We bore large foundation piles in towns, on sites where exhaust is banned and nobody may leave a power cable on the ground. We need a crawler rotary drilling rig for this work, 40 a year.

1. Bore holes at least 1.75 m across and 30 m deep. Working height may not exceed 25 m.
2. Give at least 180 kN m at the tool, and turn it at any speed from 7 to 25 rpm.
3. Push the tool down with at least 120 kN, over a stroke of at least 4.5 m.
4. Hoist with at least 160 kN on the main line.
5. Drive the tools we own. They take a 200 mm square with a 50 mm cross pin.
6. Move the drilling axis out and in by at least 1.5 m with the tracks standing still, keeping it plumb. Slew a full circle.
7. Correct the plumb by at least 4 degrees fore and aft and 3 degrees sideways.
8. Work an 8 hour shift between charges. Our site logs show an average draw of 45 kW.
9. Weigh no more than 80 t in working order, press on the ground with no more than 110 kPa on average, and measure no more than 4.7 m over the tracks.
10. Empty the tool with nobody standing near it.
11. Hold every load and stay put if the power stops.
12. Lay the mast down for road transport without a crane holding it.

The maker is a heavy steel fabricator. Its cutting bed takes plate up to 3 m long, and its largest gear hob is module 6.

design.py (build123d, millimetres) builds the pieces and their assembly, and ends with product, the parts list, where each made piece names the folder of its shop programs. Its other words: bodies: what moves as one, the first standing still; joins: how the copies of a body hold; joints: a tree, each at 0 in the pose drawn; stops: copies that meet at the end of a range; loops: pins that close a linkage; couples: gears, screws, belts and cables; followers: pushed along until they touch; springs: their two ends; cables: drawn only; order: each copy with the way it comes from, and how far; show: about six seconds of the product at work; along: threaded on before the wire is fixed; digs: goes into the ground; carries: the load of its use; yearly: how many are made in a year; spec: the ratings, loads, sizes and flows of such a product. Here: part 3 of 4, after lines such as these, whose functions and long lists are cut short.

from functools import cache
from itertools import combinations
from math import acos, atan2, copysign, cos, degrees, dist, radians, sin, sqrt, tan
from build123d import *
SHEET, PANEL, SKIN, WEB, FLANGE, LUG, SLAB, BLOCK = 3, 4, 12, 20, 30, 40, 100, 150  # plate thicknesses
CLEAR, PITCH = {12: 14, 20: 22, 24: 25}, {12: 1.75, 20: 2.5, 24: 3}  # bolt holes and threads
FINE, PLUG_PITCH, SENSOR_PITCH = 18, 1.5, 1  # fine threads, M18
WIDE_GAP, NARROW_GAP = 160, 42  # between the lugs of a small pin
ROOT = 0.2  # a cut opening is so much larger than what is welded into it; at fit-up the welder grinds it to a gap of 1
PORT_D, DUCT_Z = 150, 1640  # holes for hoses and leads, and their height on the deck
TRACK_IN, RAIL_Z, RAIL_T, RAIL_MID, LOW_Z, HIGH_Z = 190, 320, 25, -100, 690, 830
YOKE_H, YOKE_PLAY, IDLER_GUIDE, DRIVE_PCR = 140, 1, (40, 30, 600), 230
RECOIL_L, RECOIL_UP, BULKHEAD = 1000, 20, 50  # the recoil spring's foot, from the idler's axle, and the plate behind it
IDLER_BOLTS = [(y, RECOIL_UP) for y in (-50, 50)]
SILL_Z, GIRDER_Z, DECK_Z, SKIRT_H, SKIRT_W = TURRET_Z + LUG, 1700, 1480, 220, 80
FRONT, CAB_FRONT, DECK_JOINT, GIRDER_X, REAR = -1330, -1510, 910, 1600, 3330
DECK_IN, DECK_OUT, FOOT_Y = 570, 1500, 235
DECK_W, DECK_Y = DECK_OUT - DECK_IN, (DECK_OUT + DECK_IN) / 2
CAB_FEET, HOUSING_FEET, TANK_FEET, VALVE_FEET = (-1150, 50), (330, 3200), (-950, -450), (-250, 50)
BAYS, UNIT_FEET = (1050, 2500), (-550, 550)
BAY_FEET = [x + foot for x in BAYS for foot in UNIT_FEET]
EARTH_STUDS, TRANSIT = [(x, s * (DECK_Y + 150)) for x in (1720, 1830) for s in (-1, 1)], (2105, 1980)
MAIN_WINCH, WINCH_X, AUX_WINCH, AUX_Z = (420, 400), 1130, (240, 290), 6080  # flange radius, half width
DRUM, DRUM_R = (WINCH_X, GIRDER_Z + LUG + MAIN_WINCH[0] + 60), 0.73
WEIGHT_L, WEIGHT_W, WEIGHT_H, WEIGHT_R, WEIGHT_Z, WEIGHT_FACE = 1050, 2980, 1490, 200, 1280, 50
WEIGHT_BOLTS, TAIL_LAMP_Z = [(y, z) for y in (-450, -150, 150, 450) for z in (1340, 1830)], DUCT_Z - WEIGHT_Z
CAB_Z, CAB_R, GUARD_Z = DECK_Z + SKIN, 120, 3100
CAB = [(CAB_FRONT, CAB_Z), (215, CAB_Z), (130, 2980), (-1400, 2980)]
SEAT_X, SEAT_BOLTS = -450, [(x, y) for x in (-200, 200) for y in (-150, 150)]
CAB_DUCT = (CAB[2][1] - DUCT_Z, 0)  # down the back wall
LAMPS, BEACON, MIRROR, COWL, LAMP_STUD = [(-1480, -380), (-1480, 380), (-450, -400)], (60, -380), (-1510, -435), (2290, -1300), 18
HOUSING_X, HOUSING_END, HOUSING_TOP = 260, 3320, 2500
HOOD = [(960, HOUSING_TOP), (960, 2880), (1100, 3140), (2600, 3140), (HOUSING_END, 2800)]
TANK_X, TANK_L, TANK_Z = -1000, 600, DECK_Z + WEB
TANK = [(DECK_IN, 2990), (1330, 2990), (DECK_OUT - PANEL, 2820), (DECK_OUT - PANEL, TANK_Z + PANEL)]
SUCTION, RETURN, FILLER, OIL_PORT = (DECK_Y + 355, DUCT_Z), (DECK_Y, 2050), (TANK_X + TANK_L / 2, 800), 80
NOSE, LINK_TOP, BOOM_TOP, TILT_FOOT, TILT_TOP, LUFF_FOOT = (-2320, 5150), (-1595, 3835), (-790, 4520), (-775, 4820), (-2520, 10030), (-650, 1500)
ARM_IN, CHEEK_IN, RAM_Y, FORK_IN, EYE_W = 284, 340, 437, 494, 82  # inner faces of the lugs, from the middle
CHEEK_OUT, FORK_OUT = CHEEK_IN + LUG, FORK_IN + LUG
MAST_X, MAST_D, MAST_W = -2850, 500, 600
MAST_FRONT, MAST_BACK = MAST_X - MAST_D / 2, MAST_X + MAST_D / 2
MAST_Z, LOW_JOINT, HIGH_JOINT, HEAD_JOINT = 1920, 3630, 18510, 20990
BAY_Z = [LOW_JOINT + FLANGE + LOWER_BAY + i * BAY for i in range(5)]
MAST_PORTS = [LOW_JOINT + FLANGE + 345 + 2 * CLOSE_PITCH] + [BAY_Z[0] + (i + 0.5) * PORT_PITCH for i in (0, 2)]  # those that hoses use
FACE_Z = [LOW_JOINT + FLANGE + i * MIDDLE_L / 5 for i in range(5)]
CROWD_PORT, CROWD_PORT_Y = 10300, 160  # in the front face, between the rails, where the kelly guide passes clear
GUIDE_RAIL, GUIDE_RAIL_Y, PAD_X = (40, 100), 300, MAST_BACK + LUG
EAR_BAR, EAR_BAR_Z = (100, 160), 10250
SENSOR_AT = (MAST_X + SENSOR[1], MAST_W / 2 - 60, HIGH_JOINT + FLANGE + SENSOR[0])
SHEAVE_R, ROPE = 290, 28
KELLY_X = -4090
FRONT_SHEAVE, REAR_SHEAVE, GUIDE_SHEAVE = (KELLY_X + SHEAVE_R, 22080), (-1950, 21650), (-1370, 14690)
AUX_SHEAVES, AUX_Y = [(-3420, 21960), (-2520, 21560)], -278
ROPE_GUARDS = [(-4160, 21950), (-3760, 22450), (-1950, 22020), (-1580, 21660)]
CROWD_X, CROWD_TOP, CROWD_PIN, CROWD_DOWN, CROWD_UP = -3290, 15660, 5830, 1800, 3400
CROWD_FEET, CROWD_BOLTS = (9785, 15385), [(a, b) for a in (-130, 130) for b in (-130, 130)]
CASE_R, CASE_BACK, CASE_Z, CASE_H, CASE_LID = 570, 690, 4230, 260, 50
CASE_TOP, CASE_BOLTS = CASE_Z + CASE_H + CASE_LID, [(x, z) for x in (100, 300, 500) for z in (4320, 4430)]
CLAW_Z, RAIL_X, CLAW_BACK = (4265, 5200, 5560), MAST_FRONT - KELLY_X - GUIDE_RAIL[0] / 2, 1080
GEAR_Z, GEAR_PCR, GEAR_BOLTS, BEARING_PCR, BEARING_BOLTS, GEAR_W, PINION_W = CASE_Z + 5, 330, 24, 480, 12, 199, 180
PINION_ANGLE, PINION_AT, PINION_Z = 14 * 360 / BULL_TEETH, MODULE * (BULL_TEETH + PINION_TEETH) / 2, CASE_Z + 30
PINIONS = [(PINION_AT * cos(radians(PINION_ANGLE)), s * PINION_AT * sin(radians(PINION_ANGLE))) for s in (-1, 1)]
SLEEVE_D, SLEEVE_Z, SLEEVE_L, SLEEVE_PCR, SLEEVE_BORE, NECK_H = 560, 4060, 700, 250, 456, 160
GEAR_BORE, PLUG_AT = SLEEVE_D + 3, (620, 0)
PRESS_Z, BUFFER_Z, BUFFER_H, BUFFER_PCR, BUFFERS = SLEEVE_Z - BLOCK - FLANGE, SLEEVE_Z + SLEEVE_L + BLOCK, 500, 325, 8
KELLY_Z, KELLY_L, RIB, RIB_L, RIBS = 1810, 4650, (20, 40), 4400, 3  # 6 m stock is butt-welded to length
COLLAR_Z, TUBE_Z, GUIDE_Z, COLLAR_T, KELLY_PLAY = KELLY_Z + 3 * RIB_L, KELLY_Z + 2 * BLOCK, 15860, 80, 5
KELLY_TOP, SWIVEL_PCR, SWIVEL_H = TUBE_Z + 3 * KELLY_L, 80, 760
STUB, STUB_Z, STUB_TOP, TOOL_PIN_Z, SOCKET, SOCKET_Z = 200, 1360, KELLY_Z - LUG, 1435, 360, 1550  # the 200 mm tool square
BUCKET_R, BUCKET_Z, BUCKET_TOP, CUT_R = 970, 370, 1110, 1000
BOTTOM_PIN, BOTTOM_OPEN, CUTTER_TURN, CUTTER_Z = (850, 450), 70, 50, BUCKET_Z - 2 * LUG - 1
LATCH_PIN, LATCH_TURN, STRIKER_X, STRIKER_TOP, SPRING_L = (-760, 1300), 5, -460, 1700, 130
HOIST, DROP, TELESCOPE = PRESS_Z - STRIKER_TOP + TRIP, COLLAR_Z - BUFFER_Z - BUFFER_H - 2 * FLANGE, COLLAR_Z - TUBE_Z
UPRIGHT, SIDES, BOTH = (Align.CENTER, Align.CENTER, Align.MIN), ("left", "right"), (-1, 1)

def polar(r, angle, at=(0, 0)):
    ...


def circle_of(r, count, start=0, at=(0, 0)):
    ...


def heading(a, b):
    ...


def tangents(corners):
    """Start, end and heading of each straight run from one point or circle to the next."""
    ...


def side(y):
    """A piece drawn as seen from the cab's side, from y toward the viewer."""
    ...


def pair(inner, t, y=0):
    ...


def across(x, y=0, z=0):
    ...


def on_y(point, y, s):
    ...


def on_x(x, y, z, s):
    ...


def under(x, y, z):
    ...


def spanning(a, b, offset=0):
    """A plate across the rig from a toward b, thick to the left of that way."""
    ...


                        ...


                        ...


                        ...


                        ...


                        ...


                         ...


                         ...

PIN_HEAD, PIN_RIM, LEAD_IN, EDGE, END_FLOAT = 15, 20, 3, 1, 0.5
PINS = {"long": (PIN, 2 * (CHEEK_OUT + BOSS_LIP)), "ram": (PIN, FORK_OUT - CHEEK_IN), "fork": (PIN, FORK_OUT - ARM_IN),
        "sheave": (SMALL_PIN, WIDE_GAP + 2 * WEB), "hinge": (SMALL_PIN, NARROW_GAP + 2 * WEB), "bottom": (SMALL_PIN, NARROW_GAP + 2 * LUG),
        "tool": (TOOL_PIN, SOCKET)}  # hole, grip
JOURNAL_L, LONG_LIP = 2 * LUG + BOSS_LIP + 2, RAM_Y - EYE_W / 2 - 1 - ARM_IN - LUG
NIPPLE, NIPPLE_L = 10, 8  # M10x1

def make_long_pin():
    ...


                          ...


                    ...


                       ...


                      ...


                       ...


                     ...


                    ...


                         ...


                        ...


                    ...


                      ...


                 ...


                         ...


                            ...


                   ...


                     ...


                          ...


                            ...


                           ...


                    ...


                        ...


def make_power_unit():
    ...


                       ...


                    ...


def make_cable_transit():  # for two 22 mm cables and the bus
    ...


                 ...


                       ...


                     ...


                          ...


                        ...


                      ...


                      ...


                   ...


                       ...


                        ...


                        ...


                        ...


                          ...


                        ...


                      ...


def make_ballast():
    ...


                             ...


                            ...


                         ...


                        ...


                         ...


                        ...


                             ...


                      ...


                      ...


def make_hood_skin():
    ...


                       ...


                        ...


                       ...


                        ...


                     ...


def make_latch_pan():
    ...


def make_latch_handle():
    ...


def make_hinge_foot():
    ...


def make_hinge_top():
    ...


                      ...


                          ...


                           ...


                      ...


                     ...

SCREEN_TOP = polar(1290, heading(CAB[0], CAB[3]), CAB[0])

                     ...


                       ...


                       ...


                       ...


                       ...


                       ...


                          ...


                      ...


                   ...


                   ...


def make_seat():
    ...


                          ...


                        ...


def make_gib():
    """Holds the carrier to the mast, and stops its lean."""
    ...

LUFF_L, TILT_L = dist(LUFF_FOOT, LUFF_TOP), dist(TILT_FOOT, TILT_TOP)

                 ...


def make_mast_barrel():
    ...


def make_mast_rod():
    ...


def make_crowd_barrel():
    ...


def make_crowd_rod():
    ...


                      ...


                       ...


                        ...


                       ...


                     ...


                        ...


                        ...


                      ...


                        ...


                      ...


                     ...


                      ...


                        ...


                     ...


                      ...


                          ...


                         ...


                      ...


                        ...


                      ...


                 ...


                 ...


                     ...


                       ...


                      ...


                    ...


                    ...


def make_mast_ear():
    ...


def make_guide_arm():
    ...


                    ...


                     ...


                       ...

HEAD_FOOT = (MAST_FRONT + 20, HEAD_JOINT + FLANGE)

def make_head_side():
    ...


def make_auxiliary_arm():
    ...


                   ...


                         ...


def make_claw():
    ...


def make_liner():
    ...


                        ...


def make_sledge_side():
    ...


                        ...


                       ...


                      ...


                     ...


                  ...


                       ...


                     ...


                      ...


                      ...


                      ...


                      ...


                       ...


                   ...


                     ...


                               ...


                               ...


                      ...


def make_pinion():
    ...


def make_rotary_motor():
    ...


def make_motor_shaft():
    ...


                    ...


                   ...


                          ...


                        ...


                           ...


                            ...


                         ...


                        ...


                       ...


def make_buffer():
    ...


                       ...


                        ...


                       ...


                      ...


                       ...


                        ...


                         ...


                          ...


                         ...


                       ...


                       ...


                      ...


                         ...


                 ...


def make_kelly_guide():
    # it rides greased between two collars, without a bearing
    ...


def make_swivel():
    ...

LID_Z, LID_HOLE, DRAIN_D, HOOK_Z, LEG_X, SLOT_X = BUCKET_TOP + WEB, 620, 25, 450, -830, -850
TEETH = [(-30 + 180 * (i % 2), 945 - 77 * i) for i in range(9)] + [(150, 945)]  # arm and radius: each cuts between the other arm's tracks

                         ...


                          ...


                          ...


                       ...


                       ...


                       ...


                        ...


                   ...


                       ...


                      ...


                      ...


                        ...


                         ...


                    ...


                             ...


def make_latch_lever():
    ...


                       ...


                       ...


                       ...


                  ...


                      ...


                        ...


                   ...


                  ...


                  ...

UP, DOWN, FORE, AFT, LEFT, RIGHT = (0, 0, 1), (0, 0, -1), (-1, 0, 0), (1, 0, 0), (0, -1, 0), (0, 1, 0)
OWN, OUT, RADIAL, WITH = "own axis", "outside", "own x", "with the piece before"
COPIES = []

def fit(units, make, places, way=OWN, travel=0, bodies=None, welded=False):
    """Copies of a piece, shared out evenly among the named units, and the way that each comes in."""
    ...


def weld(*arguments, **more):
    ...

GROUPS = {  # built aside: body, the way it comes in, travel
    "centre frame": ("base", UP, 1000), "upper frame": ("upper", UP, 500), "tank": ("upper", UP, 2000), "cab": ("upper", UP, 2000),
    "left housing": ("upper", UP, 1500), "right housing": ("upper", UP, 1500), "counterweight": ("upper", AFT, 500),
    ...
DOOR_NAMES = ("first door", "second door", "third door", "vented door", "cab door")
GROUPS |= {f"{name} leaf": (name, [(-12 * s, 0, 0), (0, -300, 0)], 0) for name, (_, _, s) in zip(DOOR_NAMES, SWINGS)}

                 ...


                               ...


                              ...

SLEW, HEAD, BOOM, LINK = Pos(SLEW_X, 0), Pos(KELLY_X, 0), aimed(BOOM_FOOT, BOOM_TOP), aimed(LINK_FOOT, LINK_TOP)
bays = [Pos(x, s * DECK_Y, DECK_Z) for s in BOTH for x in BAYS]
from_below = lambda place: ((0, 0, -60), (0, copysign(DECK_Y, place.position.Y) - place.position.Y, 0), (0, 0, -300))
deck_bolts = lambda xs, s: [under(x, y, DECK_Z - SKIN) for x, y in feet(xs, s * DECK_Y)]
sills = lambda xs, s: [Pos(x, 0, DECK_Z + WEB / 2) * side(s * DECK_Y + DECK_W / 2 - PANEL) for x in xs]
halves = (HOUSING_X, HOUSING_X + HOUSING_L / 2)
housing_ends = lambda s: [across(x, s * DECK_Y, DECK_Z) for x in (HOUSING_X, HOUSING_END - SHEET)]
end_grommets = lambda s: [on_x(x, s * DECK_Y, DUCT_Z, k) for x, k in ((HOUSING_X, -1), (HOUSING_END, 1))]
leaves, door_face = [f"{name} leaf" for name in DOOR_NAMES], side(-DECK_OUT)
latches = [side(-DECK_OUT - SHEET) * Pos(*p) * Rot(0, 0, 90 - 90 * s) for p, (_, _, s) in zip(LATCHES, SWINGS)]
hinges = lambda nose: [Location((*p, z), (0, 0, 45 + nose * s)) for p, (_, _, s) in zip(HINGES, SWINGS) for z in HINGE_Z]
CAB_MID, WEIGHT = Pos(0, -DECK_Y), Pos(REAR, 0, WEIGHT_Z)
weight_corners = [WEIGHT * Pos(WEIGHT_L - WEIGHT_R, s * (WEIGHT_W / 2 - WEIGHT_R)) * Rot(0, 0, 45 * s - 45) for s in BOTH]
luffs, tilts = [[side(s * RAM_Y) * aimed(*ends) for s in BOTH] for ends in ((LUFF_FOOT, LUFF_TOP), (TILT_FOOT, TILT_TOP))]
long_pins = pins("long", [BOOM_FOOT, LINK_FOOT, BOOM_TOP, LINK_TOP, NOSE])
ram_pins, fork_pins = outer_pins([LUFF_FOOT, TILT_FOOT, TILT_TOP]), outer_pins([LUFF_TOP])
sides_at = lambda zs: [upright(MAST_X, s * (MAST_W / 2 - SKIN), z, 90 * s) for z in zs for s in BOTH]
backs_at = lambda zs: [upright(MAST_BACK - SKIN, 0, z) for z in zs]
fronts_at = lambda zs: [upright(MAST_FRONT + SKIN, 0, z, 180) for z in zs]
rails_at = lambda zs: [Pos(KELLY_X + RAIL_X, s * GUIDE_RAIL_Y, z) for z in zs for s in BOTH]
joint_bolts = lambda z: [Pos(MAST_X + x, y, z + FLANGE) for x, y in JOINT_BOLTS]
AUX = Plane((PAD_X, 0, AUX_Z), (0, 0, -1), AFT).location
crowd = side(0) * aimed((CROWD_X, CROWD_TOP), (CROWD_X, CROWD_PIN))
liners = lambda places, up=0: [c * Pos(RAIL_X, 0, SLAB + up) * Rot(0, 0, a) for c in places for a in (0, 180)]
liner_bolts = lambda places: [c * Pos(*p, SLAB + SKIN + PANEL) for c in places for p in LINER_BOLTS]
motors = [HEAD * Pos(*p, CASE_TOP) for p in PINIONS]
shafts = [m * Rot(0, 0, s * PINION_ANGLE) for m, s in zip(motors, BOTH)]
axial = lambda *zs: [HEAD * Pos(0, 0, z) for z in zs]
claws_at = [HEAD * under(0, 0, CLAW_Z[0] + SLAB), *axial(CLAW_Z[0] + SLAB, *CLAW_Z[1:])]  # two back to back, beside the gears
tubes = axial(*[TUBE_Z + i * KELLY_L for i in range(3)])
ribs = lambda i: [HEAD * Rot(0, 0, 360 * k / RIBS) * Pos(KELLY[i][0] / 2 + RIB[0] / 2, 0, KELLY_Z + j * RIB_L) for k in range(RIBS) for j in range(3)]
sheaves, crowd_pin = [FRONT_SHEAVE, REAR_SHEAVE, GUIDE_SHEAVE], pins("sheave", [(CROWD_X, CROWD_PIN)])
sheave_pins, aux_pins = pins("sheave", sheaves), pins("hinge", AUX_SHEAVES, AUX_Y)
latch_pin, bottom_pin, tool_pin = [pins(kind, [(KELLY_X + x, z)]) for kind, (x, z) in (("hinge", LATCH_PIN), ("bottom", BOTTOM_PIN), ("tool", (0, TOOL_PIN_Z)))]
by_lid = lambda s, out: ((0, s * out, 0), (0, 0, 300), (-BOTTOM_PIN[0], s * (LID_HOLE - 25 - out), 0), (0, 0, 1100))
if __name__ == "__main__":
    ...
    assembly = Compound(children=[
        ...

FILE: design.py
        *weld("carrier weldment", make_carrier_plate, [across(PAD_X + 1, 0, NOSE[1])]),  # Carrier plate
        *weld("carrier weldment", make_carrier_boss, [on_x(PAD_X + LUG + 1, 0, NOSE[1], 1)]),  # Carrier boss
        *weld("carrier weldment", make_carrier_lug, pair(ARM_IN, LUG), AFT),  # Carrier lug
        *weld("carrier weldment", make_boss, bosses([NOSE], ARM_IN + LUG)),  # Boss
        *fit("triangle", make_long_pin, long_pins[2:]),  # Long pin
        *fit("triangle", make_pin_cap, caps("long", long_pins[2:])),  # Pin cap
        *fit("triangle", make_bolt_m20x50, caps("long", long_pins[2:], SKIN)),  # Bolt m20x50
        *fit("triangle", make_grease_nipple, [p * Pos(0, 0, PIN_HEAD) for p in long_pins[2:]]),  # Grease nipple

        *fit("upper", make_earth_stud, [Pos(*p, DECK_Z) for p in EARTH_STUDS]),  # Earth stud
        *fit("upper", make_battery, bays[:2] + bays[3:]),  # Battery
        *fit("upper", make_power_unit, bays[2:3]),  # Power unit
        *fit("upper", make_valve_block, [Pos(0, DECK_Y, DECK_Z)]),  # Valve block
        *fit("upper", make_bolt_m12x25, deck_bolts(BAY_FEET, -1) + deck_bolts([*BAY_FEET, *VALVE_FEET], 1), from_below),  # Bolt m12x25
        *weld("tank", make_tank_floor, [Pos(TANK_X, DECK_IN, TANK_Z)]),  # Tank floor
        *weld("tank", make_sill, sills(TANK_FEET, 1), DOWN),  # Sill
        *weld("tank", make_tank_wall, [side(DECK_IN + PANEL)]),  # Tank wall
        *weld("tank", make_tank_end, [across(TANK_X)], UP),  # Tank end

        *weld("tank", make_tank_port_end, [across(TANK_X + TANK_L - PANEL)], UP),  # Tank port end
        *weld("tank", make_tank_socket, [across(TANK_X + TANK_L, *p) for p in (SUCTION, RETURN)]),  # Tank socket
        *weld("tank", make_tank_skin, [across(TANK_X)], UP),  # Tank skin
        *weld("tank", make_filler, [Pos(*FILLER, TANK[0][1] + PANEL)]),  # Filler
        *weld("right housing", make_housing_wall, [side(DECK_IN + PANEL) * Pos(x, DECK_Z) for x in halves], UP),  # Housing wall
        *weld("right housing", make_sill, sills(HOUSING_FEET, 1), UP),  # Sill
        *weld("right housing", make_pump_bay_end, housing_ends(1)[:1], UP),  # Pump bay end
        *weld("right housing", make_housing_end, housing_ends(1)[1:], UP),  # Housing end
        *weld("right housing", make_housing_wall, [side(DECK_OUT) * Pos(x, DECK_Z) for x in halves], RIGHT),  # Housing wall

        *weld("right housing", make_housing_top, [Pos(x, DECK_Y, HOUSING_TOP - SHEET) for x in halves]),  # Housing top
        *fit("right housing", make_grommet, end_grommets(1) + [on_x(HOUSING_X, *SUCTION, -1)]),  # Grommet
        *fit("right housing", make_cable_transit, [side(DECK_IN) * Pos(*TRANSIT)]),  # Cable transit
        *weld("left housing", make_housing_wall, [side(-DECK_IN) * Pos(x, DECK_Z) for x in halves], UP),  # Housing wall
        *weld("left housing", make_sill, sills(HOUSING_FEET, -1), UP),  # Sill
        *weld("left housing", make_housing_end, housing_ends(-1), UP),  # Housing end
        *weld("left housing", make_front_door_frame, [side(PANEL - DECK_OUT)]),  # Front door frame
        *weld("left housing", make_rear_door_frame, [side(PANEL - DECK_OUT)]),  # Rear door frame
        *weld("left housing", make_open_housing_top, [Pos(x, -DECK_Y, HOUSING_TOP - SHEET) for x in halves]),  # Open housing top
        *weld("left housing", make_hood_side, [side(-DECK_IN), side(SHEET - DECK_OUT)], UP),  # Hood side
        *weld("left housing", make_hood_skin, [side(-DECK_IN)], UP),  # Hood skin
        *weld("left housing", make_handrail_foot, [Pos(HOUSING_X, -DECK_OUT, HOUSING_TOP)]),  # Handrail foot
        *weld("left housing", make_handrail, [Pos(HOUSING_X + 30, 90 - DECK_OUT, HOUSING_TOP + SKIN)]),  # Handrail
        *fit("left housing", make_grommet, end_grommets(-1)),  # Grommet
        *fit("left housing", make_cable_transit, [Rot(0, 0, 180) * side(DECK_IN) * Pos(-TRANSIT[0], TRANSIT[1])]),  # Cable transit
        *fit("left housing", make_roof_cowl, [Pos(*COWL, HOOD[2][1] + SHEET)]),  # Roof cowl
        *fit("left housing", make_bolt_m12x25, [under(*COWL, HOOD[2][1])], ((0, 0, -300), (600, 265, 0), (0, 0, -1600))),  # Bolt m12x25
        *weld("cab", make_cab_floor, [CAB_MID * Pos(0, 0, DECK_Z)]),  # Cab floor
        *weld("cab", make_cab_inner_side, [side(-DECK_IN)], UP),  # Cab inner side
        *weld("cab", make_cab_door_side, [side(PANEL - DECK_OUT)]),  # Cab door side
        *weld("cab", make_cab_back, [CAB_MID * spanning(CAB[2], CAB[1])]),  # Cab back
        *weld("cab", make_cab_front, [CAB_MID * spanning(CAB[0], SCREEN_TOP)]),  # Cab front
        *weld("cab", make_cab_roof, [side(-DECK_IN)], UP),  # Cab roof
        *weld("cab", make_guard_post, [CAB_MID * Pos(x, y, CAB[2][1] + PANEL) for x in (-1200, -50) for y in (-400, 400)]),  # Guard post
        *weld("cab", make_roof_guard, [CAB_MID * Pos(0, 0, GUARD_Z)]),  # Roof guard
        *fit("cab", make_grommet, [CAB_MID * spanning(CAB[2], CAB[1], PANEL) * Pos(*CAB_DUCT)]),  # Grommet
        *fit("cab", make_quarter_glass, [side(5 - DECK_IN)], RIGHT),  # Quarter glass
        *fit("cab", make_side_glass, [side(5 - DECK_IN)], RIGHT),  # Side glass
        *fit("upper", make_bolt_m12x25, deck_bolts([*HOUSING_FEET, *CAB_FEET], -1) + deck_bolts([*HOUSING_FEET, *TANK_FEET], 1), from_below),  # Bolt m12x25
        *fit("upper", make_seat, [CAB_MID * Pos(SEAT_X, 0, CAB_Z)], ((0, 0, 80), (-2000, 0, 0))),  # Seat
        *fit("upper", make_bolt_m12x25, [CAB_MID * Pos(SEAT_X + x, y, CAB_Z + SKIN) for x, y in SEAT_BOLTS]),  # Bolt m12x25
        *fit("upper", make_work_lamp, [CAB_MID * Pos(*p, GUARD_Z + FLANGE) for p in LAMPS]),  # Work lamp
        *fit("upper", make_beacon, [CAB_MID * Pos(*BEACON, GUARD_Z + FLANGE)]),  # Beacon
        *fit("upper", make_mirror, [CAB_MID * under(*MIRROR, GUARD_Z)]),  # Mirror
        *fit(leaves[0], make_first_door, [door_face]),  # First door
        *fit(leaves[1], make_second_door, [door_face]),  # Second door
        *fit(leaves[2], make_third_door, [door_face]),  # Third door
        *fit(leaves[3], make_vented_door, [door_face]),  # Vented door
        *fit(leaves[4], make_cab_door, [door_face]),  # Cab door
        *fit(leaves, make_latch_pan, latches, RIGHT),  # Latch pan
        *fit(leaves, make_latch_handle, latches, WITH, bodies=[f"{name} latch" for name in DOOR_NAMES]),  # Latch handle
        *fit("upper", make_hinge_foot, hinges(45), LEFT),  # Hinge foot
        *fit(DOOR_NAMES, make_hinge_top, hinges(-45), WITH),  # Hinge top
        *fit("upper", make_windscreen, [CAB_MID * spanning(CAB[0], SCREEN_TOP, PANEL)]),  # Windscreen
        *fit("upper", make_back_glass, [CAB_MID * spanning(CAB[2], CAB[1], PANEL)], UP, 900),  # Back glass
        *fit("upper", make_quarter_glass, [door_face], LEFT),  # Quarter glass
        *fit("cab door", make_side_glass, [side(-DECK_OUT - SHEET)]),  # Side glass
        *weld("counterweight", make_weight_lid, [WEIGHT * Pos(0, 0, -WEB)]),  # Weight lid
        *weld("counterweight", make_weight_face, [across(REAR)], UP),  # Weight face
        *weld("counterweight", make_weight_side, [WEIGHT * p for p in pair(WEIGHT_W / 2 - WEB, WEB)], OUT),  # Weight side
        *weld("counterweight", make_weight_corner, weight_corners),  # Weight corner
        *weld("counterweight", make_weight_back, [WEIGHT * across(WEIGHT_L - WEB)]),  # Weight back
        *fit("counterweight", make_ballast, [WEIGHT], "poured"),  # Ballast
        *weld("counterweight", make_weight_lid, [WEIGHT * Pos(0, 0, WEIGHT_H)]),  # Weight lid
        *weld("counterweight", make_lifting_eye, [WEIGHT * across(x, s * 1390, WEIGHT_H + WEB) for x in (280, 800) for s in BOTH], UP),  # Lifting eye
        *fit("upper", make_bolt_m24x80, [on_x(REAR - LUG, y, z, -1) for y, z in WEIGHT_BOLTS]),  # Bolt m24x80
        *fit("upper", make_tail_lamp, [c * Rot(0, 0, 45) * on_x(WEIGHT_R, 0, TAIL_LAMP_Z, 1) for c in weight_corners]),  # Tail lamp

        *weld("mast middle", make_middle_face, backs_at(FACE_Z)),  # Middle face
        *weld("mast middle", make_lower_side, sides_at([LOW_JOINT + FLANGE])),  # Lower side
        *weld("mast middle", make_middle_side, sides_at(BAY_Z[:4])),  # Middle side
        *weld("mast middle", make_upper_side, sides_at(BAY_Z[4:])),  # Upper side
        *weld("mast middle", make_diaphragm, [Pos(MAST_X, 0, z + 60) for z in BAY_Z], FORE),  # Diaphragm
        *weld("mast middle", make_middle_face, fronts_at(FACE_Z[:2] + FACE_Z[3:])),  # Middle face
        *weld("mast middle", make_port_face, fronts_at(FACE_Z[2:3])),  # Port face
        *weld("mast middle", make_plain_flange, [Pos(MAST_X, 0, LOW_JOINT)], DOWN),  # Plain flange
        *weld("mast middle", make_tapped_flange, [Pos(MAST_X, 0, HIGH_JOINT - FLANGE)]),  # Tapped flange
        *weld("mast middle", make_middle_rail, rails_at([LOW_JOINT + i * (HIGH_JOINT - LOW_JOINT) / 3 for i in range(3)]), FORE),  # Middle rail
        *weld("mast middle", make_crowd_pad, [across(MAST_FRONT - LUG, 0, z) for z in CROWD_FEET], FORE),  # Crowd pad
        *weld("mast middle", make_mast_pad, [across(MAST_BACK)]),  # Mast pad
        *weld("mast middle", make_mast_journal, [on_x(MAST_BACK, 0, NOSE[1], -1)], AFT),  # Mast journal
        *weld("mast middle", make_pad_gusset, [Pos(MAST_BACK, s * MAST_W / 2, z) * Rot(90 - 90 * s, 0, 0) * Pos(0, 0, -WEB / 2) for s in BOTH for z in (4800, 5000, 5200, 5400, 5720, 6420)], OUT),  # Pad gusset
        *weld("mast middle", make_ear_bar, [side(FORK_OUT) * Pos(MAST_BACK + EAR_BAR[0] / 2, EAR_BAR_Z)], AFT),  # Ear bar
        *weld("mast middle", make_ear_pad, pair(MAST_W / 2, LUG), OUT),  # Ear pad
        *weld("mast middle", make_mast_ear, pair(CHEEK_IN, LUG), OUT, 300),  # Mast ear
        *weld("mast middle", make_boss, bosses([TILT_TOP], CHEEK_OUT)),  # Boss
        *weld("mast middle", make_mast_ear, pair(FORK_IN, LUG), OUT),  # Mast ear
        *weld("mast middle", make_boss, bosses([TILT_TOP], FORK_IN, -1), OWN, 50),  # Boss
        *weld("mast middle", make_guide_arm, pair(WIDE_GAP / 2, WEB), AFT),  # Guide arm
        *weld("mast middle", make_arm_web, [spanning((MAST_BACK + 30, GUIDE_SHEAVE[1] - 300), (-2100, GUIDE_SHEAVE[1] - 95))], DOWN),  # Arm web
        *fit("mast middle", make_grommet, [on_y((MAST_X, z), MAST_W / 2, 1) for z in MAST_PORTS] + [on_x(MAST_FRONT, CROWD_PORT_Y, CROWD_PORT, -1)]),  # Grommet
        *fit("mast", make_journal_cap, [on_x(MAST_BACK + JOURNAL_L, 0, NOSE[1], 1)], OWN, 60),  # Journal cap
        *fit("mast", make_bolt_m20x50, [on_x(MAST_BACK + JOURNAL_L + SKIN, 0, NOSE[1], 1)], OWN, 60),  # Bolt m20x50
        *fit("mast", make_gib, [across(PAD_X, 0, NOSE[1])], UP),  # Gib
        *fit("mast", make_gib, [across(PAD_X, 0, NOSE[1]) * Rot(0, 0, 180)], DOWN),  # Gib
        *fit("mast", make_bolt_m24x130, [on_x(PAD_X + SLAB, *p, 1) for p in gib_bolts()], OWN, 140),  # Bolt m24x130
        *fit(sided("mast barrel"), make_mast_barrel, tilts, AFT, 600),  # Mast barrel
        *fit(sided("mast rod"), make_mast_rod, tilts, WITH),  # Mast rod
        *fit("triangle", make_ball, tilts, WITH),  # Ball
        *fit("mast", make_ball, [t * Pos(TILT_L, 0) for t in tilts], WITH),  # Ball
        *fit(["triangle", "mast"], make_ram_pin, ram_pins[2:]),  # Ram pin
        *fit(["triangle", "mast"], make_pin_cap, caps("ram", ram_pins[2:])),  # Pin cap
        *fit(["triangle", "mast"], make_bolt_m20x50, caps("ram", ram_pins[2:], SKIN)),  # Bolt m20x50
        *fit("mast", make_auxiliary_winch, [AUX]),  # Auxiliary winch
        *fit("auxiliary drum", make_auxiliary_drum, [side(0) * Pos(PAD_X + AUX_WINCH[0] + 60, AUX_Z)], WITH),  # Auxiliary drum
        *fit("mast", make_bolt_m24x60, [on_x(PAD_X + FLANGE, *p, 1) for p in aux_bolts()]),  # Bolt m24x60
        *weld("mast foot", make_foot_face, backs_at([MAST_Z])),  # Foot face
        *weld("mast foot", make_foot_side, sides_at([MAST_Z])),  # Foot side
        *weld("mast foot", make_foot_face, fronts_at([MAST_Z])),  # Foot face
        *weld("mast foot", make_diaphragm, [Pos(MAST_X, 0, MAST_Z + 10)], DOWN),  # Diaphragm
        *weld("mast foot", make_tapped_flange, [Pos(MAST_X, 0, LOW_JOINT - FLANGE)]),  # Tapped flange
        *weld("mast foot", make_foot_rail, rails_at([MAST_Z]), FORE),  # Foot rail
        *weld("mast foot", make_foot_stay, [Pos(-2670, s * (MAST_W / 2 + 20), MAST_Z) for s in BOTH], OUT),  # Foot stay
        *weld("mast top", make_top_face, backs_at([HIGH_JOINT + FLANGE])),  # Top face
        *weld("mast top", make_top_side, sides_at([HIGH_JOINT + FLANGE])[:1]),  # Top side
        *weld("mast top", make_sensor_side, sides_at([HIGH_JOINT + FLANGE])[1:]),  # Sensor side
        *weld("mast top", make_top_face, fronts_at([HIGH_JOINT + FLANGE])),  # Top face
        *weld("mast top", make_plain_flange, [Pos(MAST_X, 0, HIGH_JOINT)], DOWN),  # Plain flange
        *weld("mast top", make_tapped_flange, [Pos(MAST_X, 0, HEAD_JOINT - FLANGE)]),  # Tapped flange
        *weld("mast top", make_top_rail, rails_at([HIGH_JOINT]), FORE),  # Top rail
        *weld("mast top", make_flange_knee, [p * Pos(MAST_BACK, HEAD_JOINT - FLANGE) for p in pair(250, WEB)], AFT),  # Flange knee
        *fit("mast", make_hoist_limit, [on_y((SENSOR_AT[0], SENSOR_AT[2]), MAST_W / 2, -1)], OWN, 70),  # Hoist limit
        *fit("mast", make_bolt_m24x60, joint_bolts(LOW_JOINT) + joint_bolts(HIGH_JOINT)),  # Bolt m24x60

        *weld("sledge weldment", make_claw, claws_at[:2]),  # Claw
        *weld("sledge weldment", make_sledge_post, [Pos(CROWD_X, 0, CLAW_Z[0] + 2 * SLAB)]),  # Sledge post
        *weld("sledge weldment", make_claw, claws_at[2:3]),  # Claw
        *weld("sledge weldment", make_short_post, [Pos(CROWD_X, 0, CLAW_Z[1] + SLAB)]),  # Short post
        *weld("sledge weldment", make_claw, claws_at[3:]),  # Claw
        *weld("sledge weldment", make_sledge_side, [HEAD * p for p in pair(CASE_R, FLANGE)], OUT),  # Sledge side
        *weld("sledge weldment", make_crowd_lug, pair(WIDE_GAP / 2, WEB), UP),  # Crowd lug
        *fit("sledge weldment", make_liner, liners(claws_at), OWN, 120),  # Liner
        *fit("sledge weldment", make_liner_strip, liners(claws_at, SKIN)),  # Liner strip
        *fit("sledge weldment", make_bolt_m12x30, liner_bolts(claws_at)),  # Bolt m12x30
        *fit("mast", make_crowd_barrel, [crowd], FORE),  # Crowd barrel
        *fit("sledge", make_crowd_rod, [crowd], WITH),  # Crowd rod
        *fit("mast", make_bolt_m24x60, [on_x(MAST_FRONT - LUG - FLANGE, y, z + dz, -1) for z in CROWD_FEET for y, dz in CROWD_BOLTS]),  # Bolt m24x60
        *fit("sledge", make_sheave_pin, crowd_pin),  # Sheave pin
        *fit("sledge", make_small_cap, caps("sheave", crowd_pin)),  # Small cap
        *fit("sledge", make_bolt_m20x50, caps("sheave", crowd_pin, SKIN)),  # Bolt m20x50
        *weld("gearcase", make_case_floor, axial(CASE_Z - FLANGE)),  # Case floor
        *weld("gearcase", make_case_nose, [HEAD * Location((0, 0, CASE_Z), (0, 0, 90))]),  # Case nose
        *weld("gearcase", make_case_side, [HEAD * p for p in pair(CASE_R - FLANGE, FLANGE)], OUT),  # Case side
        *weld("gearcase", make_case_back, [HEAD * across(CASE_BACK - WEB, 0, CASE_Z)]),  # Case back
        *weld("gearcase", make_case_top, axial(CASE_TOP - CASE_LID)),  # Case top
        *weld("gearcase", make_case_neck, axial(CASE_TOP)),  # Case neck
        *weld("gearcase", make_neck_cover, axial(CASE_TOP + NECK_H)),  # Neck cover
        *fit("sledge", make_bolt_m24x60, [HEAD * p for p in bosses(CASE_BOLTS, CASE_R + FLANGE)]),  # Bolt m24x60
        *weld("drive sleeve", make_sleeve, axial(SLEEVE_Z)),  # Sleeve
        *weld("drive sleeve", make_sleeve_flange, axial(GEAR_Z + GEAR_W), UP, 500),  # Sleeve flange
        *weld("drive sleeve", make_sleeve_ring, [HEAD * under(0, 0, SLEEVE_Z), *axial(SLEEVE_Z + SLEEVE_L)]),  # Sleeve ring
        *fit("drive sleeve", make_bull_gear, axial(GEAR_Z), DOWN, 600),  # Bull gear
        *fit("drive sleeve", make_head_bearing_inner, axial(CASE_Z), DOWN, 500),  # Head bearing inner
        *fit("drive sleeve", make_head_bearing_outer, axial(CASE_Z), WITH, bodies=["sledge"]),  # Head bearing outer
        *fit("drive sleeve", make_bolt_m24x260, [HEAD * Pos(*p, GEAR_Z + GEAR_W + FLANGE) for p in gear_bolts()]),  # Bolt m24x260
        *fit("sledge", make_bolt_m24x130, [HEAD * under(*p, CASE_Z - 130) for p in bearing_bolts()]),  # Bolt m24x130
        *fit(sided("drive"), make_rotary_motor, motors),  # Rotary motor
        *fit(sided("drive"), make_motor_shaft, shafts, WITH, bodies=sided("pinion")),  # Motor shaft

        *fit(sided("drive"), make_pinion, [s * Pos(0, 0, PINION_Z - CASE_TOP) for s in shafts], DOWN, bodies=sided("pinion")),  # Pinion
        *fit(sided("drive"), make_pin_cap, [m * under(0, 0, PINION_Z - CASE_TOP) for m in motors], bodies=sided("pinion")),  # Pin cap
        *fit(sided("drive"), make_bolt_m20x50, [m * under(0, 0, PINION_Z - CASE_TOP - SKIN) for m in motors], bodies=sided("pinion")),  # Bolt m20x50
        *fit("sledge", make_bolt_m20x50, [m * Pos(*p, 20) for m in motors for p in motor_bolts()]),  # Bolt m20x50
        *weld("pressure ring", make_pressure_plate, axial(PRESS_Z)),  # Pressure plate
        *weld("pressure ring", make_pressure_collar, axial(PRESS_Z + FLANGE)),  # Pressure collar

        *weld("pressure ring", make_pressure_rib, [HEAD * Location((0, 0, PRESS_Z + FLANGE), (0, 0, a)) * side(WEB / 2) for a in range(0, 360, 45)], UP),  # Pressure rib
        *fit("sleeve", make_bolt_m20x50, [HEAD * under(*p, PRESS_Z) for p in sleeve_bolts()]),  # Bolt m20x50
        *fit("sledge", make_oil_plug, [HEAD * Pos(*PLUG_AT, CASE_TOP), HEAD * under(*PLUG_AT, CASE_Z - FLANGE)]),  # Oil plug
        *fit("sleeve", make_v_ring, axial(CASE_TOP + NECK_H + WEB), UP, 250),  # V ring
        *fit("sleeve", make_buffer_base, axial(BUFFER_Z), UP, 1000),  # Buffer base
        *fit("sleeve", make_bolt_m20x50, [HEAD * Pos(*p, BUFFER_Z + FLANGE) for p in sleeve_bolts()]),  # Bolt m20x50
        *fit("sleeve", make_buffer, [HEAD * Pos(*p, BUFFER_Z + FLANGE) for p in circle_of(BUFFER_PCR, BUFFERS)]),  # Buffer
        *fit("sleeve", make_buffer_top, axial(BUFFER_Z + FLANGE + BUFFER_H), UP, 400),  # Buffer top
        *fit("sleeve", make_bolt_m20x50, [HEAD * Pos(*p, BUFFER_Z + 2 * FLANGE + BUFFER_H) for p in circle_of(BUFFER_PCR, BUFFERS)]),  # Bolt m20x50

        *weld("outer bar", make_outer_ring, axial(KELLY_Z, KELLY_Z + BLOCK)),  # Outer ring
        *weld("outer bar", make_outer_tube, tubes, UP, 100),  # Outer tube
        *weld("outer bar", make_kelly_rib, ribs(0), RADIAL),  # Kelly rib
        *weld("outer bar", make_outer_collar, axial(COLLAR_Z), UP, 1200),  # Outer collar
        *weld("outer bar", make_kelly_head, axial(COLLAR_Z + COLLAR_T), UP, 1200),  # Kelly head
        *weld("outer bar", make_outer_collar, axial(GUIDE_Z - COLLAR_T), UP, 400),  # Outer collar
        *fit("outer bar", make_kelly_guide, axial(GUIDE_Z), UP, 400, ["guide"]),  # Kelly guide
        *weld("outer bar", make_outer_collar, axial(GUIDE_Z + SLAB + 1)),  # Outer collar
        *fit("outer bar", make_liner, liners(axial(GUIDE_Z)), bodies=["guide"]),  # Liner
        *fit("outer bar", make_liner_strip, liners(axial(GUIDE_Z), SKIN), bodies=["guide"]),  # Liner strip
        *fit("outer bar", make_bolt_m12x30, liner_bolts(axial(GUIDE_Z)), bodies=["guide"]),  # Bolt m12x30
        *weld("middle bar", make_middle_ring, axial(KELLY_Z, KELLY_Z + BLOCK)),  # Middle ring
        *weld("middle bar", make_middle_tube, tubes, UP, 100),  # Middle tube
        *weld("middle bar", make_kelly_rib, ribs(1), RADIAL),  # Kelly rib
        *weld("middle bar", make_middle_collar, axial(COLLAR_Z, GUIDE_Z), UP, 1200),  # Middle collar
        *weld("inner bar", make_kelly_plug, axial(STUB_TOP)),  # Kelly plug
        *weld("inner bar", make_inner_tube, tubes, UP, 100),  # Inner tube
        *weld("inner bar", make_kelly_rib, ribs(2), RADIAL),  # Kelly rib
        *weld("inner bar", make_inner_collar, axial(COLLAR_Z, GUIDE_Z), UP, 1200),  # Inner collar
        *weld("inner bar", make_kelly_cap, axial(KELLY_TOP)),  # Kelly cap
        *fit("inner kelly", make_kelly_flange, axial(KELLY_Z - LUG), DOWN),  # Kelly flange
        *fit("inner kelly", make_stub, axial(STUB_Z), DOWN),  # Stub
        *fit("inner kelly", make_swivel, axial(KELLY_TOP + COLLAR_T)),  # Swivel
        *fit("inner kelly", make_bolt_m24x60, [HEAD * Pos(*p, KELLY_TOP + COLLAR_T + 25) for p in circle_of(SWIVEL_PCR, 4, 45)], OWN, 70),  # Bolt m24x60
        *weld("mast head", make_head_base, [Pos(MAST_X, 0, HEAD_JOINT)]),  # Head base
        *weld("mast head", make_head_side, pair(WIDE_GAP / 2, WEB)[:1], OUT),  # Head side
        *weld("mast head", make_head_web, [spanning(HEAD_FOOT, (-3830, 21940), -30)], RIGHT),  # Head web
        *weld("mast head", make_rope_guard, [on_y(p, -WIDE_GAP / 2, 1) for p in ROPE_GUARDS]),  # Rope guard
        *weld("mast head", make_head_side, pair(WIDE_GAP / 2, WEB)[1:], OUT),  # Head side
        *weld("mast head", make_auxiliary_arm, pair(NARROW_GAP / 2, WEB, AUX_Y)[::-1], UP),  # Auxiliary arm
        *fit("mast", make_bolt_m24x60, joint_bolts(HEAD_JOINT)),  # Bolt m24x60
        *fit("front sheave", make_sheave, [on_y(FRONT_SHEAVE, 0, 1)], (0.995, 0, 0.1), 900),  # Sheave
        *fit("rear sheave", make_sheave, [on_y(REAR_SHEAVE, 0, 1)], DOWN),  # Sheave
        *fit("guide sheave", make_sheave, [on_y(GUIDE_SHEAVE, 0, 1)], AFT),  # Sheave
        *fit("mast", make_sheave_pin, sheave_pins),  # Sheave pin
        *fit(["front small sheave", "rear small sheave"], make_small_sheave, [on_y(p, AUX_Y, 1) for p in AUX_SHEAVES], UP),  # Small sheave
        *fit("mast", make_hinge_pin, aux_pins),  # Hinge pin
        *fit("mast", make_small_cap, caps("sheave", sheave_pins) + caps("hinge", aux_pins), OWN, 60),  # Small cap
        *fit("mast", make_bolt_m20x50, caps("sheave", sheave_pins, SKIN) + caps("hinge", aux_pins, SKIN), OWN, 60),  # Bolt m20x50

        *weld("bucket", make_notched_shell, [HEAD * Location((0, 0, BUCKET_Z), (0, 0, 120))]),  # Notched shell
        *weld("bucket", make_bucket_shell, [HEAD * Location((0, 0, BUCKET_Z), (0, 0, a)) for a in (0, 240)]),  # Bucket shell
        *weld("bucket", make_shell_lug, [HEAD * p for p in pair(NARROW_GAP / 2, LUG)], FORE),  # Shell lug
        *weld("bucket", make_hinge_sill, [HEAD * Pos(0, 0, BUCKET_Z), HEAD * under(0, 0, BUCKET_Z + WEB)], DOWN),  # Hinge sill
        *weld("bucket", make_bucket_top, [HEAD * Location((0, 0, BUCKET_TOP), (0, 0, a)) for a in (0, 180)]),  # Bucket top
        *weld("bucket", make_lid_stiffener, [HEAD * side(LUG / 2)], DOWN, 800),  # Lid stiffener
        *weld("bucket", make_socket_post, axial(LID_Z)),  # Socket post
        *weld("bucket", make_socket, axial(STUB_Z)),  # Socket
        *weld("bucket", make_bucket_rib, [HEAD * Rot(0, 0, a) * side(LUG / 2) for a in range(45, 360, 90)], UP),  # Bucket rib
        *weld("bucket", make_socket_cap, axial(SOCKET_Z - LUG)),  # Socket cap
        *weld("bucket", make_latch_lug, [HEAD * p for p in pair(NARROW_GAP / 2, WEB)], UP),  # Latch lug
        *weld("bucket", make_spring_stud, [HEAD * Pos(STRIKER_X, 0, LID_Z)]),  # Spring stud
        *fit("inner kelly", make_tool_pin, tool_pin),  # Tool pin
        *fit("inner kelly", make_latch_spring, [HEAD * Pos(STRIKER_X, 0, LID_Z)]),  # Latch spring
        *weld("bottom weldment", make_hinge_half, axial(BUCKET_Z - LUG)),  # Hinge half
        *weld("bottom weldment", make_latch_half, axial(BUCKET_Z - LUG)),  # Latch half
        *weld("bottom weldment", make_boss, axial(BUCKET_Z)),  # Boss
        *weld("bottom weldment", make_bottom_lug, [HEAD * side(LUG / 2)], UP),  # Bottom lug
        *weld("bottom weldment", make_catch, [HEAD * across(-770)], UP),  # Catch
        *weld("bottom weldment", make_drive_dog, [HEAD * across(4 - BUCKET_R, 0, BUCKET_Z)], UP),  # Drive dog
        *weld("bottom weldment", make_cutter_stop, axial(BUCKET_Z - 2 * LUG), DOWN),  # Cutter stop
        *weld("bottom weldment", make_cutter, axial(CUTTER_Z), DOWN, bodies=["cutter"]),  # Cutter
        *weld("bottom weldment", make_journal, [HEAD * under(0, 0, CUTTER_Z)], bodies=["cutter"]),  # Journal
        *weld("bottom weldment", make_pilot, [HEAD * side(WEB) * Pos(0, CUTTER_Z)], DOWN, bodies=["cutter"]),  # Pilot
        *weld("bottom weldment", make_tooth, [HEAD * Rot(0, 0, a) * side(r + 25) * Pos(0, CUTTER_Z) for a, r in TEETH], DOWN, bodies=["cutter"]),  # Tooth
        *fit("bottom weldment", make_pin_cap, axial(CUTTER_Z + JOURNAL_L), bodies=["cutter"]),  # Pin cap
        *fit("bottom weldment", make_bolt_m20x50, axial(CUTTER_Z + JOURNAL_L + SKIN), bodies=["cutter"]),  # Bolt m20x50
        *weld("lever", make_latch_lever, [HEAD * side(LUG / 2)]),  # Latch lever
        *weld("lever", make_striker, [HEAD * Pos(STRIKER_X, 0, LATCH_PIN[1] + 40)]),  # Striker
        *weld("lever", make_latch_handle_bar, [HEAD * Pos(LATCH_PIN[0] - 20, 0, LATCH_PIN[1] + 70)]),  # Latch handle bar
        *fit("inner kelly", make_hinge_pin, latch_pin, OWN, 100),  # Hinge pin
        *fit("inner kelly", make_bottom_pin, bottom_pin, by_lid(-1, 140)),  # Bottom pin
        *fit("inner kelly", make_small_cap, caps("bottom", bottom_pin), by_lid(1, 60)),  # Small cap
        *fit("inner kelly", make_bolt_m20x50, caps("bottom", bottom_pin, SKIN), by_lid(1, 60)),  # Bolt m20x50
        *fit("inner kelly", make_small_cap, caps("hinge", latch_pin) + caps("tool", tool_pin)),  # Small cap
        *fit("inner kelly", make_bolt_m20x50, caps("hinge", latch_pin, SKIN) + caps("tool", tool_pin, SKIN), OWN, 60),  # Bolt m20x50
    ])

# ---------------------------------------------------------------- product
BLUE, WHITE, BLACK, GREY = "#00b4ee paint", "white paint", "#28282a paint", "#3a3d40 paint"
PAINT = {"base": BLACK, "centre frame": BLACK, "outer bar": BLACK, "middle bar": BLACK, "inner bar": BLACK, "inner kelly": BLACK,
         "counterweight": GREY, "bucket": GREY, "lever": GREY, "bottom weldment": GREY,
         "cab": WHITE, "tank": WHITE, "left housing": WHITE, "right housing": WHITE, **{f"{name} leaf": WHITE for name in DOOR_NAMES}}
# 42CrMo4 is bought quenched and tempered
STEEL, PIN_STEEL, GEAR_STEEL = "structural steel S355", {"material": "alloy steel 42CrMo4"}, {"material": "case-hardening steel 16MnCr5", "finish": "bare steel"}
SPECIAL = {
    **{f"{kind.capitalize()} pin": PIN_STEEL for kind in PINS}, "Journal": {"finish": "bare steel"}, "Mast journal": {"finish": "bare steel"},
    "Pin cap": {"finish": BLUE}, "Small cap": {"finish": BLUE},
    "Bull gear": GEAR_STEEL, "Pinion": GEAR_STEEL,
    "Stub": {"material": "alloy steel 42CrMo4"}, **{name: {"material": "wear steel 450 HB"} for name in ("Cutter", "Tooth", "Pilot")},
    "Liner": {"material": "acetal (POM)", "finish": "black plastic"}, "Latch spring": {"material": "spring steel"}, "Kelly guide": {"finish": BLUE},
    "Cab front": {"finish": BLACK}, "Roof guard": {"finish": BLACK}, "Guard post": {"finish": BLACK}, "Handrail": {"finish": GREY},
    "Step side": {"finish": WHITE}, "Step skin": {"finish": WHITE}}
GLASS = "#22343c tinted glass"
BOUGHT = {  # what it is sold as: {piece: (finish, kg)}
    "track roller, double flange, oil-filled": {"Track roller": (BLACK, 55)},
    "track idler 580 with recoil spring and grease tensioner": {"Idler yoke": (BLACK, 220), "Idler": (BLACK, 200)},
    "hydraulic travel drive 80 kN m with spring brake and sprocket": {"Travel motor": (BLACK, 280), "Sprocket": (BLACK, 320)},
    "track group, 57 triple-grouser shoes 800 wide": {"Track chain": (BLACK, 3000)},
    "four-point slewing ring 1800, internal gear m16 z84": {"Slewing ring inner": (BLACK, 370), "Slewing ring outer": (BLACK, 410)},
    "hydraulic slew drive 20 kN m with 45 kN m spring brake, pinion m16 z17": {"Slew drive": (BLACK, 240), "Slew pinion": ("bare steel", 60)},
    "hydraulic centre joint, 6 ways": {"Centre joint": (BLACK, 70)},
    "hydraulic winch 200 kN with spring brake, 28 mm rope": {"Main winch": (BLUE, 1100), "Main drum": (GREY, 1000)},
    "hydraulic winch 70 kN with spring brake, 18 mm rope wound on": {"Auxiliary winch": (BLUE, 300), "Auxiliary drum": (GREY, 250)},
    "traction battery 600 V 140 kWh with management unit, fuse, contactors, cooling, charging socket and fused 24 V outlet": {"Battery": (GREY, 950)},
    "electro-hydraulic power unit 600 V 220 kW, 320 bar, with inverter, charger and cooler": {"Power unit": (GREY, 1000)},
    "solenoid spool valve block, 10 sections, with relief valves and return filter": {"Valve block": (BLACK, 220)},
    "weld-on filler neck 80 with breather cap and dipstick": {"Filler": (BLACK, 0.8)},
    "weld-on earth stud M10 with nut": {"Earth stud": ("zinc steel", 0.04)},
    "rubber edge sleeve for a 150 hole": {"Grommet": ("black rubber", 0.08)},
    "rubber cable transit 60 x 120": {"Cable transit": ("black rubber", 0.13)},
    "inductive sensor M18x1, 8 mm range, with lock nut": {"Hoist limit": ("nickel", 0.08)},
    "rubber V-ring for a 560 shaft": {"V ring": ("black rubber", 0.5)},
    "screw plug DIN910 M18x1.5 with its copper ring": {"Oil plug": ("zinc steel", 0.05)},
    "grease nipple M10x1": {"Grease nipple": ("zinc steel", 0.01)},
    "luffing cylinder 160/100, 320 bar, with grease nipples in its eyes and load-holding brake valve": {"Luffing barrel": (BLUE, 170), "Luffing rod": ("chrome", 120)},
    "mast cylinder 160/110, 320 bar, with ball eyes and their grease nipples, rod guard and load-holding brake valve": {"Mast barrel": (BLACK, 260), "Mast rod": (BLACK, 300), "Ball": ("ground steel", 5)},
    "crowd cylinder 150/120 x 5200, 320 bar to pull and 120 to push, with load-holding brake valve": {"Crowd barrel": (GREY, 560), "Crowd rod": ("chrome", 520)},
    "sealed four-point slewing bearing 570 x 1040": {"Head bearing inner": (BLACK, 330), "Head bearing outer": (BLACK, 210)},
    "hydraulic motor with planetary reducer and brake, 30 kN m, 21 to 105 rpm": {"Rotary motor": (BLUE, 300), "Motor shaft": ("bare steel", 50)},
    "spring buffer 110 x 500, M20 ends": {"Buffer": (BLUE, 18)},
    "rope sheave 640 for 28 mm rope, with roller bearing": {"Sheave": (BLACK, 80)},
    "rope sheave 380 for 18 mm rope, with roller bearing": {"Small sheave": (BLACK, 20)},
    "flanged rope swivel 300 kN with socket": {"Swivel": ("zinc steel", 55)},
    "ballast concrete": {"Ballast": ("grey paint", 9400)},
    "operator's seat with joystick consoles": {"Seat": ("black plastic", 70)},
    "toughened safety glass 5 mm, cut to size": {"Windscreen": (GLASS, 13), "Back glass": (GLASS, 6), "Side glass": (GLASS, 11), "Quarter glass": (GLASS, 6)},
    "weld-on lift-off hinge, drop profile 16 x 100": {"Hinge foot": (WHITE, 0.1), "Hinge top": (WHITE, 0.05)},
    "weld-in recessed turn latch with friction brake": {"Latch pan": (BLACK, 0.4), "Latch handle": (BLACK, 0.2)},
    "rear-view mirror 150 x 310 on its arm": {"Mirror": ("chrome", 1.5)},
    "roof cowl 260": {"Roof cowl": (BLACK, 3)},
    "LED work lamp 24 V 40 W": {"Work lamp": ("black plastic", 0.8)},
    "LED beacon 24 V 10 W": {"Beacon": ("black plastic", 0.6)},
    "LED tail lamp 24 V 3 W": {"Tail lamp": ("red plastic", 0.3)}}
NOT_STEEL = {"Ballast": "concrete", "Grommet": "EPDM rubber", "Cable transit": "EPDM rubber", "V ring": "NBR rubber", "Hoist limit": "brass",
             "Work lamp": "aluminium", "Beacon": "aluminium", "Tail lamp": "polycarbonate"}  # a unit goes by its housing's material


def threads(d, starts, way, length, male=False, pitch=None):
    return [{"male": male, "d": d, "pitch": pitch or PITCH[d], "from": p, "to": [a + length * w for a, w in zip(p, way)]} for p in starts]


THREADS = {
    "Idler yoke": threads(24, [(RECOIL_L, *p) for p in IDLER_BOLTS], FORE, 40),
    "Travel motor": threads(24, [(*p, -TRACK_IN) for p in circle_of(DRIVE_PCR, 8)], UP, 40),
    "Head bearing inner": threads(24, [(*p, 5) for p in gear_bolts()], DOWN, 50),
    "Motor shaft": threads(20, [(0, 0, PINION_Z - CASE_TOP)], UP, 45),
    "Buffer": threads(20, [(0, 0, BUFFER_H)], DOWN, 30) + threads(20, [(0, 0, 0)], DOWN, 25, True),
    "Roof cowl": threads(12, [(0, 0, 0)], UP, 30),
    "Oil plug": threads(FINE, [(0, 0, 0)], DOWN, 10.5, True, PLUG_PITCH),
    "Grease nipple": threads(NIPPLE, [(0, 0, 0)], DOWN, NIPPLE_L, True, 1),
    "Hoist limit": threads(FINE, [(0, 0, 0)], UP, SKIN, True, SENSOR_PITCH),
    **{name: threads(12, [(*p, 0) for p in feet(xs)], UP, 20) for name, xs in (("Battery", UNIT_FEET), ("Power unit", UNIT_FEET), ("Valve block", VALVE_FEET))},
    **{name: threads(12, [(0, 0, 0)], DOWN, LAMP_STUD, True) for name in ("Work lamp", "Beacon", "Tail lamp", "Mirror")}}


def described(copy):
    name = copy["piece"]
    if name.startswith("Bolt"):
        return {"bought": f"ISO4017 M{name[6:]}"}
    for sold_as, parts in BOUGHT.items():
        if name in parts:
            material = "glass" if "glass" in sold_as else NOT_STEEL.get(name, "steel")
            return {"bought": sold_as, "material": material, "finish": parts[name][0], "grams": 1000 * parts[name][1]} | ({"threads": THREADS[name]} if name in THREADS else {})
    return {"folder": name.lower().replace(" ", "_"), "material": STEEL, "finish": PAINT.get(copy["unit"], BLUE)} | SPECIAL.get(name, {})


def seams():
    """MAG welds, wherever two welded pieces of one unit meet; what a closing plate shuts in is welded before it, and only bears on it"""
    welded = [(c, c["solid"].bounding_box(optimal=False)) for c in COPIES if c["welded"]]
    shared = lambda a, b: [min(p, q) - max(r, s) for p, q, r, s in zip(a.max, b.max, a.min, b.min)]
    return [[a["name"], b["name"], "weld"] for (a, p), (b, q) in combinations(welded, 2)
            if (a["unit"], a["body"]) == (b["unit"], b["body"]) and all(s > least for s, least in zip(sorted(shared(p, q)), (-ROOT, ROOT, 20))) and a["solid"].distance_to(b["solid"]) < ROOT]


def coming(names, way, travel, more={}):
    if isinstance(way, str):
        return {"put": names, "in_place": way}
    return {"put": names, "from": way, "travel": travel} | more if travel else {"put": names, "path": way}


def order():
    """One step a copy; a unit that is built aside goes in after its last piece."""
    steps, aside, step_of = [], {}, {}
    last = {c["unit"]: c["name"] for c in COPIES}
    for c in COPIES:
        way, travel = c["way"], c["travel"]
        if way in step_of:
            step_of[c["name"]] = step_of[way]
            step_of[way]["put"].append(c["name"])
        else:
            if not travel and not isinstance(way[0], (str, tuple)):
                travel = round(sum(abs(w) * s for w, s in zip(way, c["solid"].bounding_box(optimal=False).size)) + 50)
            step_of[c["name"]] = coming([c["name"]], way, travel)
            (aside.setdefault(c["unit"], []) if c["unit"] in GROUPS else steps).append(step_of[c["name"]])
        if c["unit"] in GROUPS and last[c["unit"]] == c["name"]:
            steps += [{"group": c["unit"], "steps": aside[c["unit"]]}, coming(["@" + c["unit"]], *GROUPS[c["unit"]][1:])]
    return steps


def xyz(point, y=0): return [point[0], y, point[1]]
def way_of(a, b): return xyz(polar(1, heading(a, b)))
def joint(name, kind, on, at, axis, **more): return {"name": name, "type": kind, "on": on, "moves": more.pop("moves", name), "at": at, "axis": axis} | more


def cable(d, finish, *legs, shift=(0, 0, 0)):
    """Each leg is a body and the points on it."""
    points = [(body, Vector(p) + shift) for body, *on_it in legs for p in on_it]
    around = zip(points[:1] + points, points, points[1:] + points[-1:])
    return {"d": d, "finish": finish, "through": [[body, tuple(p), tuple((b - a).normalized())] for (_, a), (body, p), (_, b) in around]}


def twin(d, finish, apart, *legs):
    """Flow and return, or plus and minus."""
    return [cable(d, finish, *legs, shift=Vector(apart) * s * d * 0.6) for s in BOTH]

ROPE_R, LINE_PULL, SPOIL = MAIN_WINCH[0] * DRUM_R + ROPE / 2, 200e3, 40e3  # newtons on the rope, and in a full bucket
RAISED, LOWERED, OVER_TRACKS = [{"main drum": degrees(lift / ROPE_R)} for lift in (HOIST, -DROP, 1300)]
ROPE_END = KELLY_TOP + COLLAR_T + SWIVEL_H
REEVING = tangents([(*DRUM, -ROPE_R), (*GUIDE_SHEAVE, -SHEAVE_R), (*REAR_SHEAVE, SHEAVE_R), (*FRONT_SHEAVE, SHEAVE_R), (KELLY_X, ROPE_END + 100)])

# the rope is clamped on the drum; it is drawn from the drum's axis, without its turns
MAIN_ROPE = [["main drum", xyz(DRUM), RIGHT], *[[body, xyz(p), xyz(polar(1, way))] for body, (p, way) in
             zip(["upper", *["mast"] * 6, "kelly"], [(p, way) for *ends, way in REEVING for p in ends])], ["inner kelly", (KELLY_X, 0, ROPE_END), DOWN]]
HOSE, OIL_LINE, BUS, LEAD = [(d, "black rubber") for d in (38, 100, 10, 6)]
POWER, EARTH, VALVE_Y = (22, "orange rubber"), (10, "green rubber"), DECK_Y - 280
LOW_PORT, HIGH_PORT, HEAD_PORT = MAST_PORTS
LANE_Y, LOOP_Y = 550, 620  # between luffing cylinder and tank; outside all that the linkage sweeps
MOTOR_X, MOTOR_TOP = KELLY_X + PINIONS[0][0], CASE_TOP + 980
CAB_BAY, PUMP = (BAYS[0] - 600, -DECK_Y, DUCT_Z), (BAYS[0] - 560, DECK_Y, DUCT_Z + 60)
LEFT_DUCT, RIGHT_DUCT = [(HOUSING_X, s * DECK_Y, DUCT_Z) for s in BOTH]


def to_pivot(i, *on):
    """The way of the i-th pair of hoses: from the valve block, in a loop that hangs free, to the mast beside its pivot."""
    rise = 90 * i
    lane = [(x, LANE_Y, z + rise) for x, z in ((-380, 1690), (-520, 1710), (-1000, 1790), (-1200, 1820))]
    return [("upper", (-220 + rise / 2, VALVE_Y, 1620), (-250 + rise / 2, 610, 1640 + rise), *lane, (-1740, LOOP_Y, 1900 + rise), (-2260 + rise, LOOP_Y, 2500 + rise / 2), (-2100 + rise, LOOP_Y, 3850)),
            ("mast", (NOSE[0] + rise, LOOP_Y, NOSE[1] - 120), *on)]


def to_mast(i, inlet, *on):
    """On into the mast, and up inside it."""
    x, y = MAST_X + 20 * BOTH[i % 2], 50 * BOTH[i // 2]
    return to_pivot(i, (x + 120, 560, inlet - 20), (x, MAST_W / 2, inlet), (x, y, inlet + 150), (x, y, inlet + 250), *on)
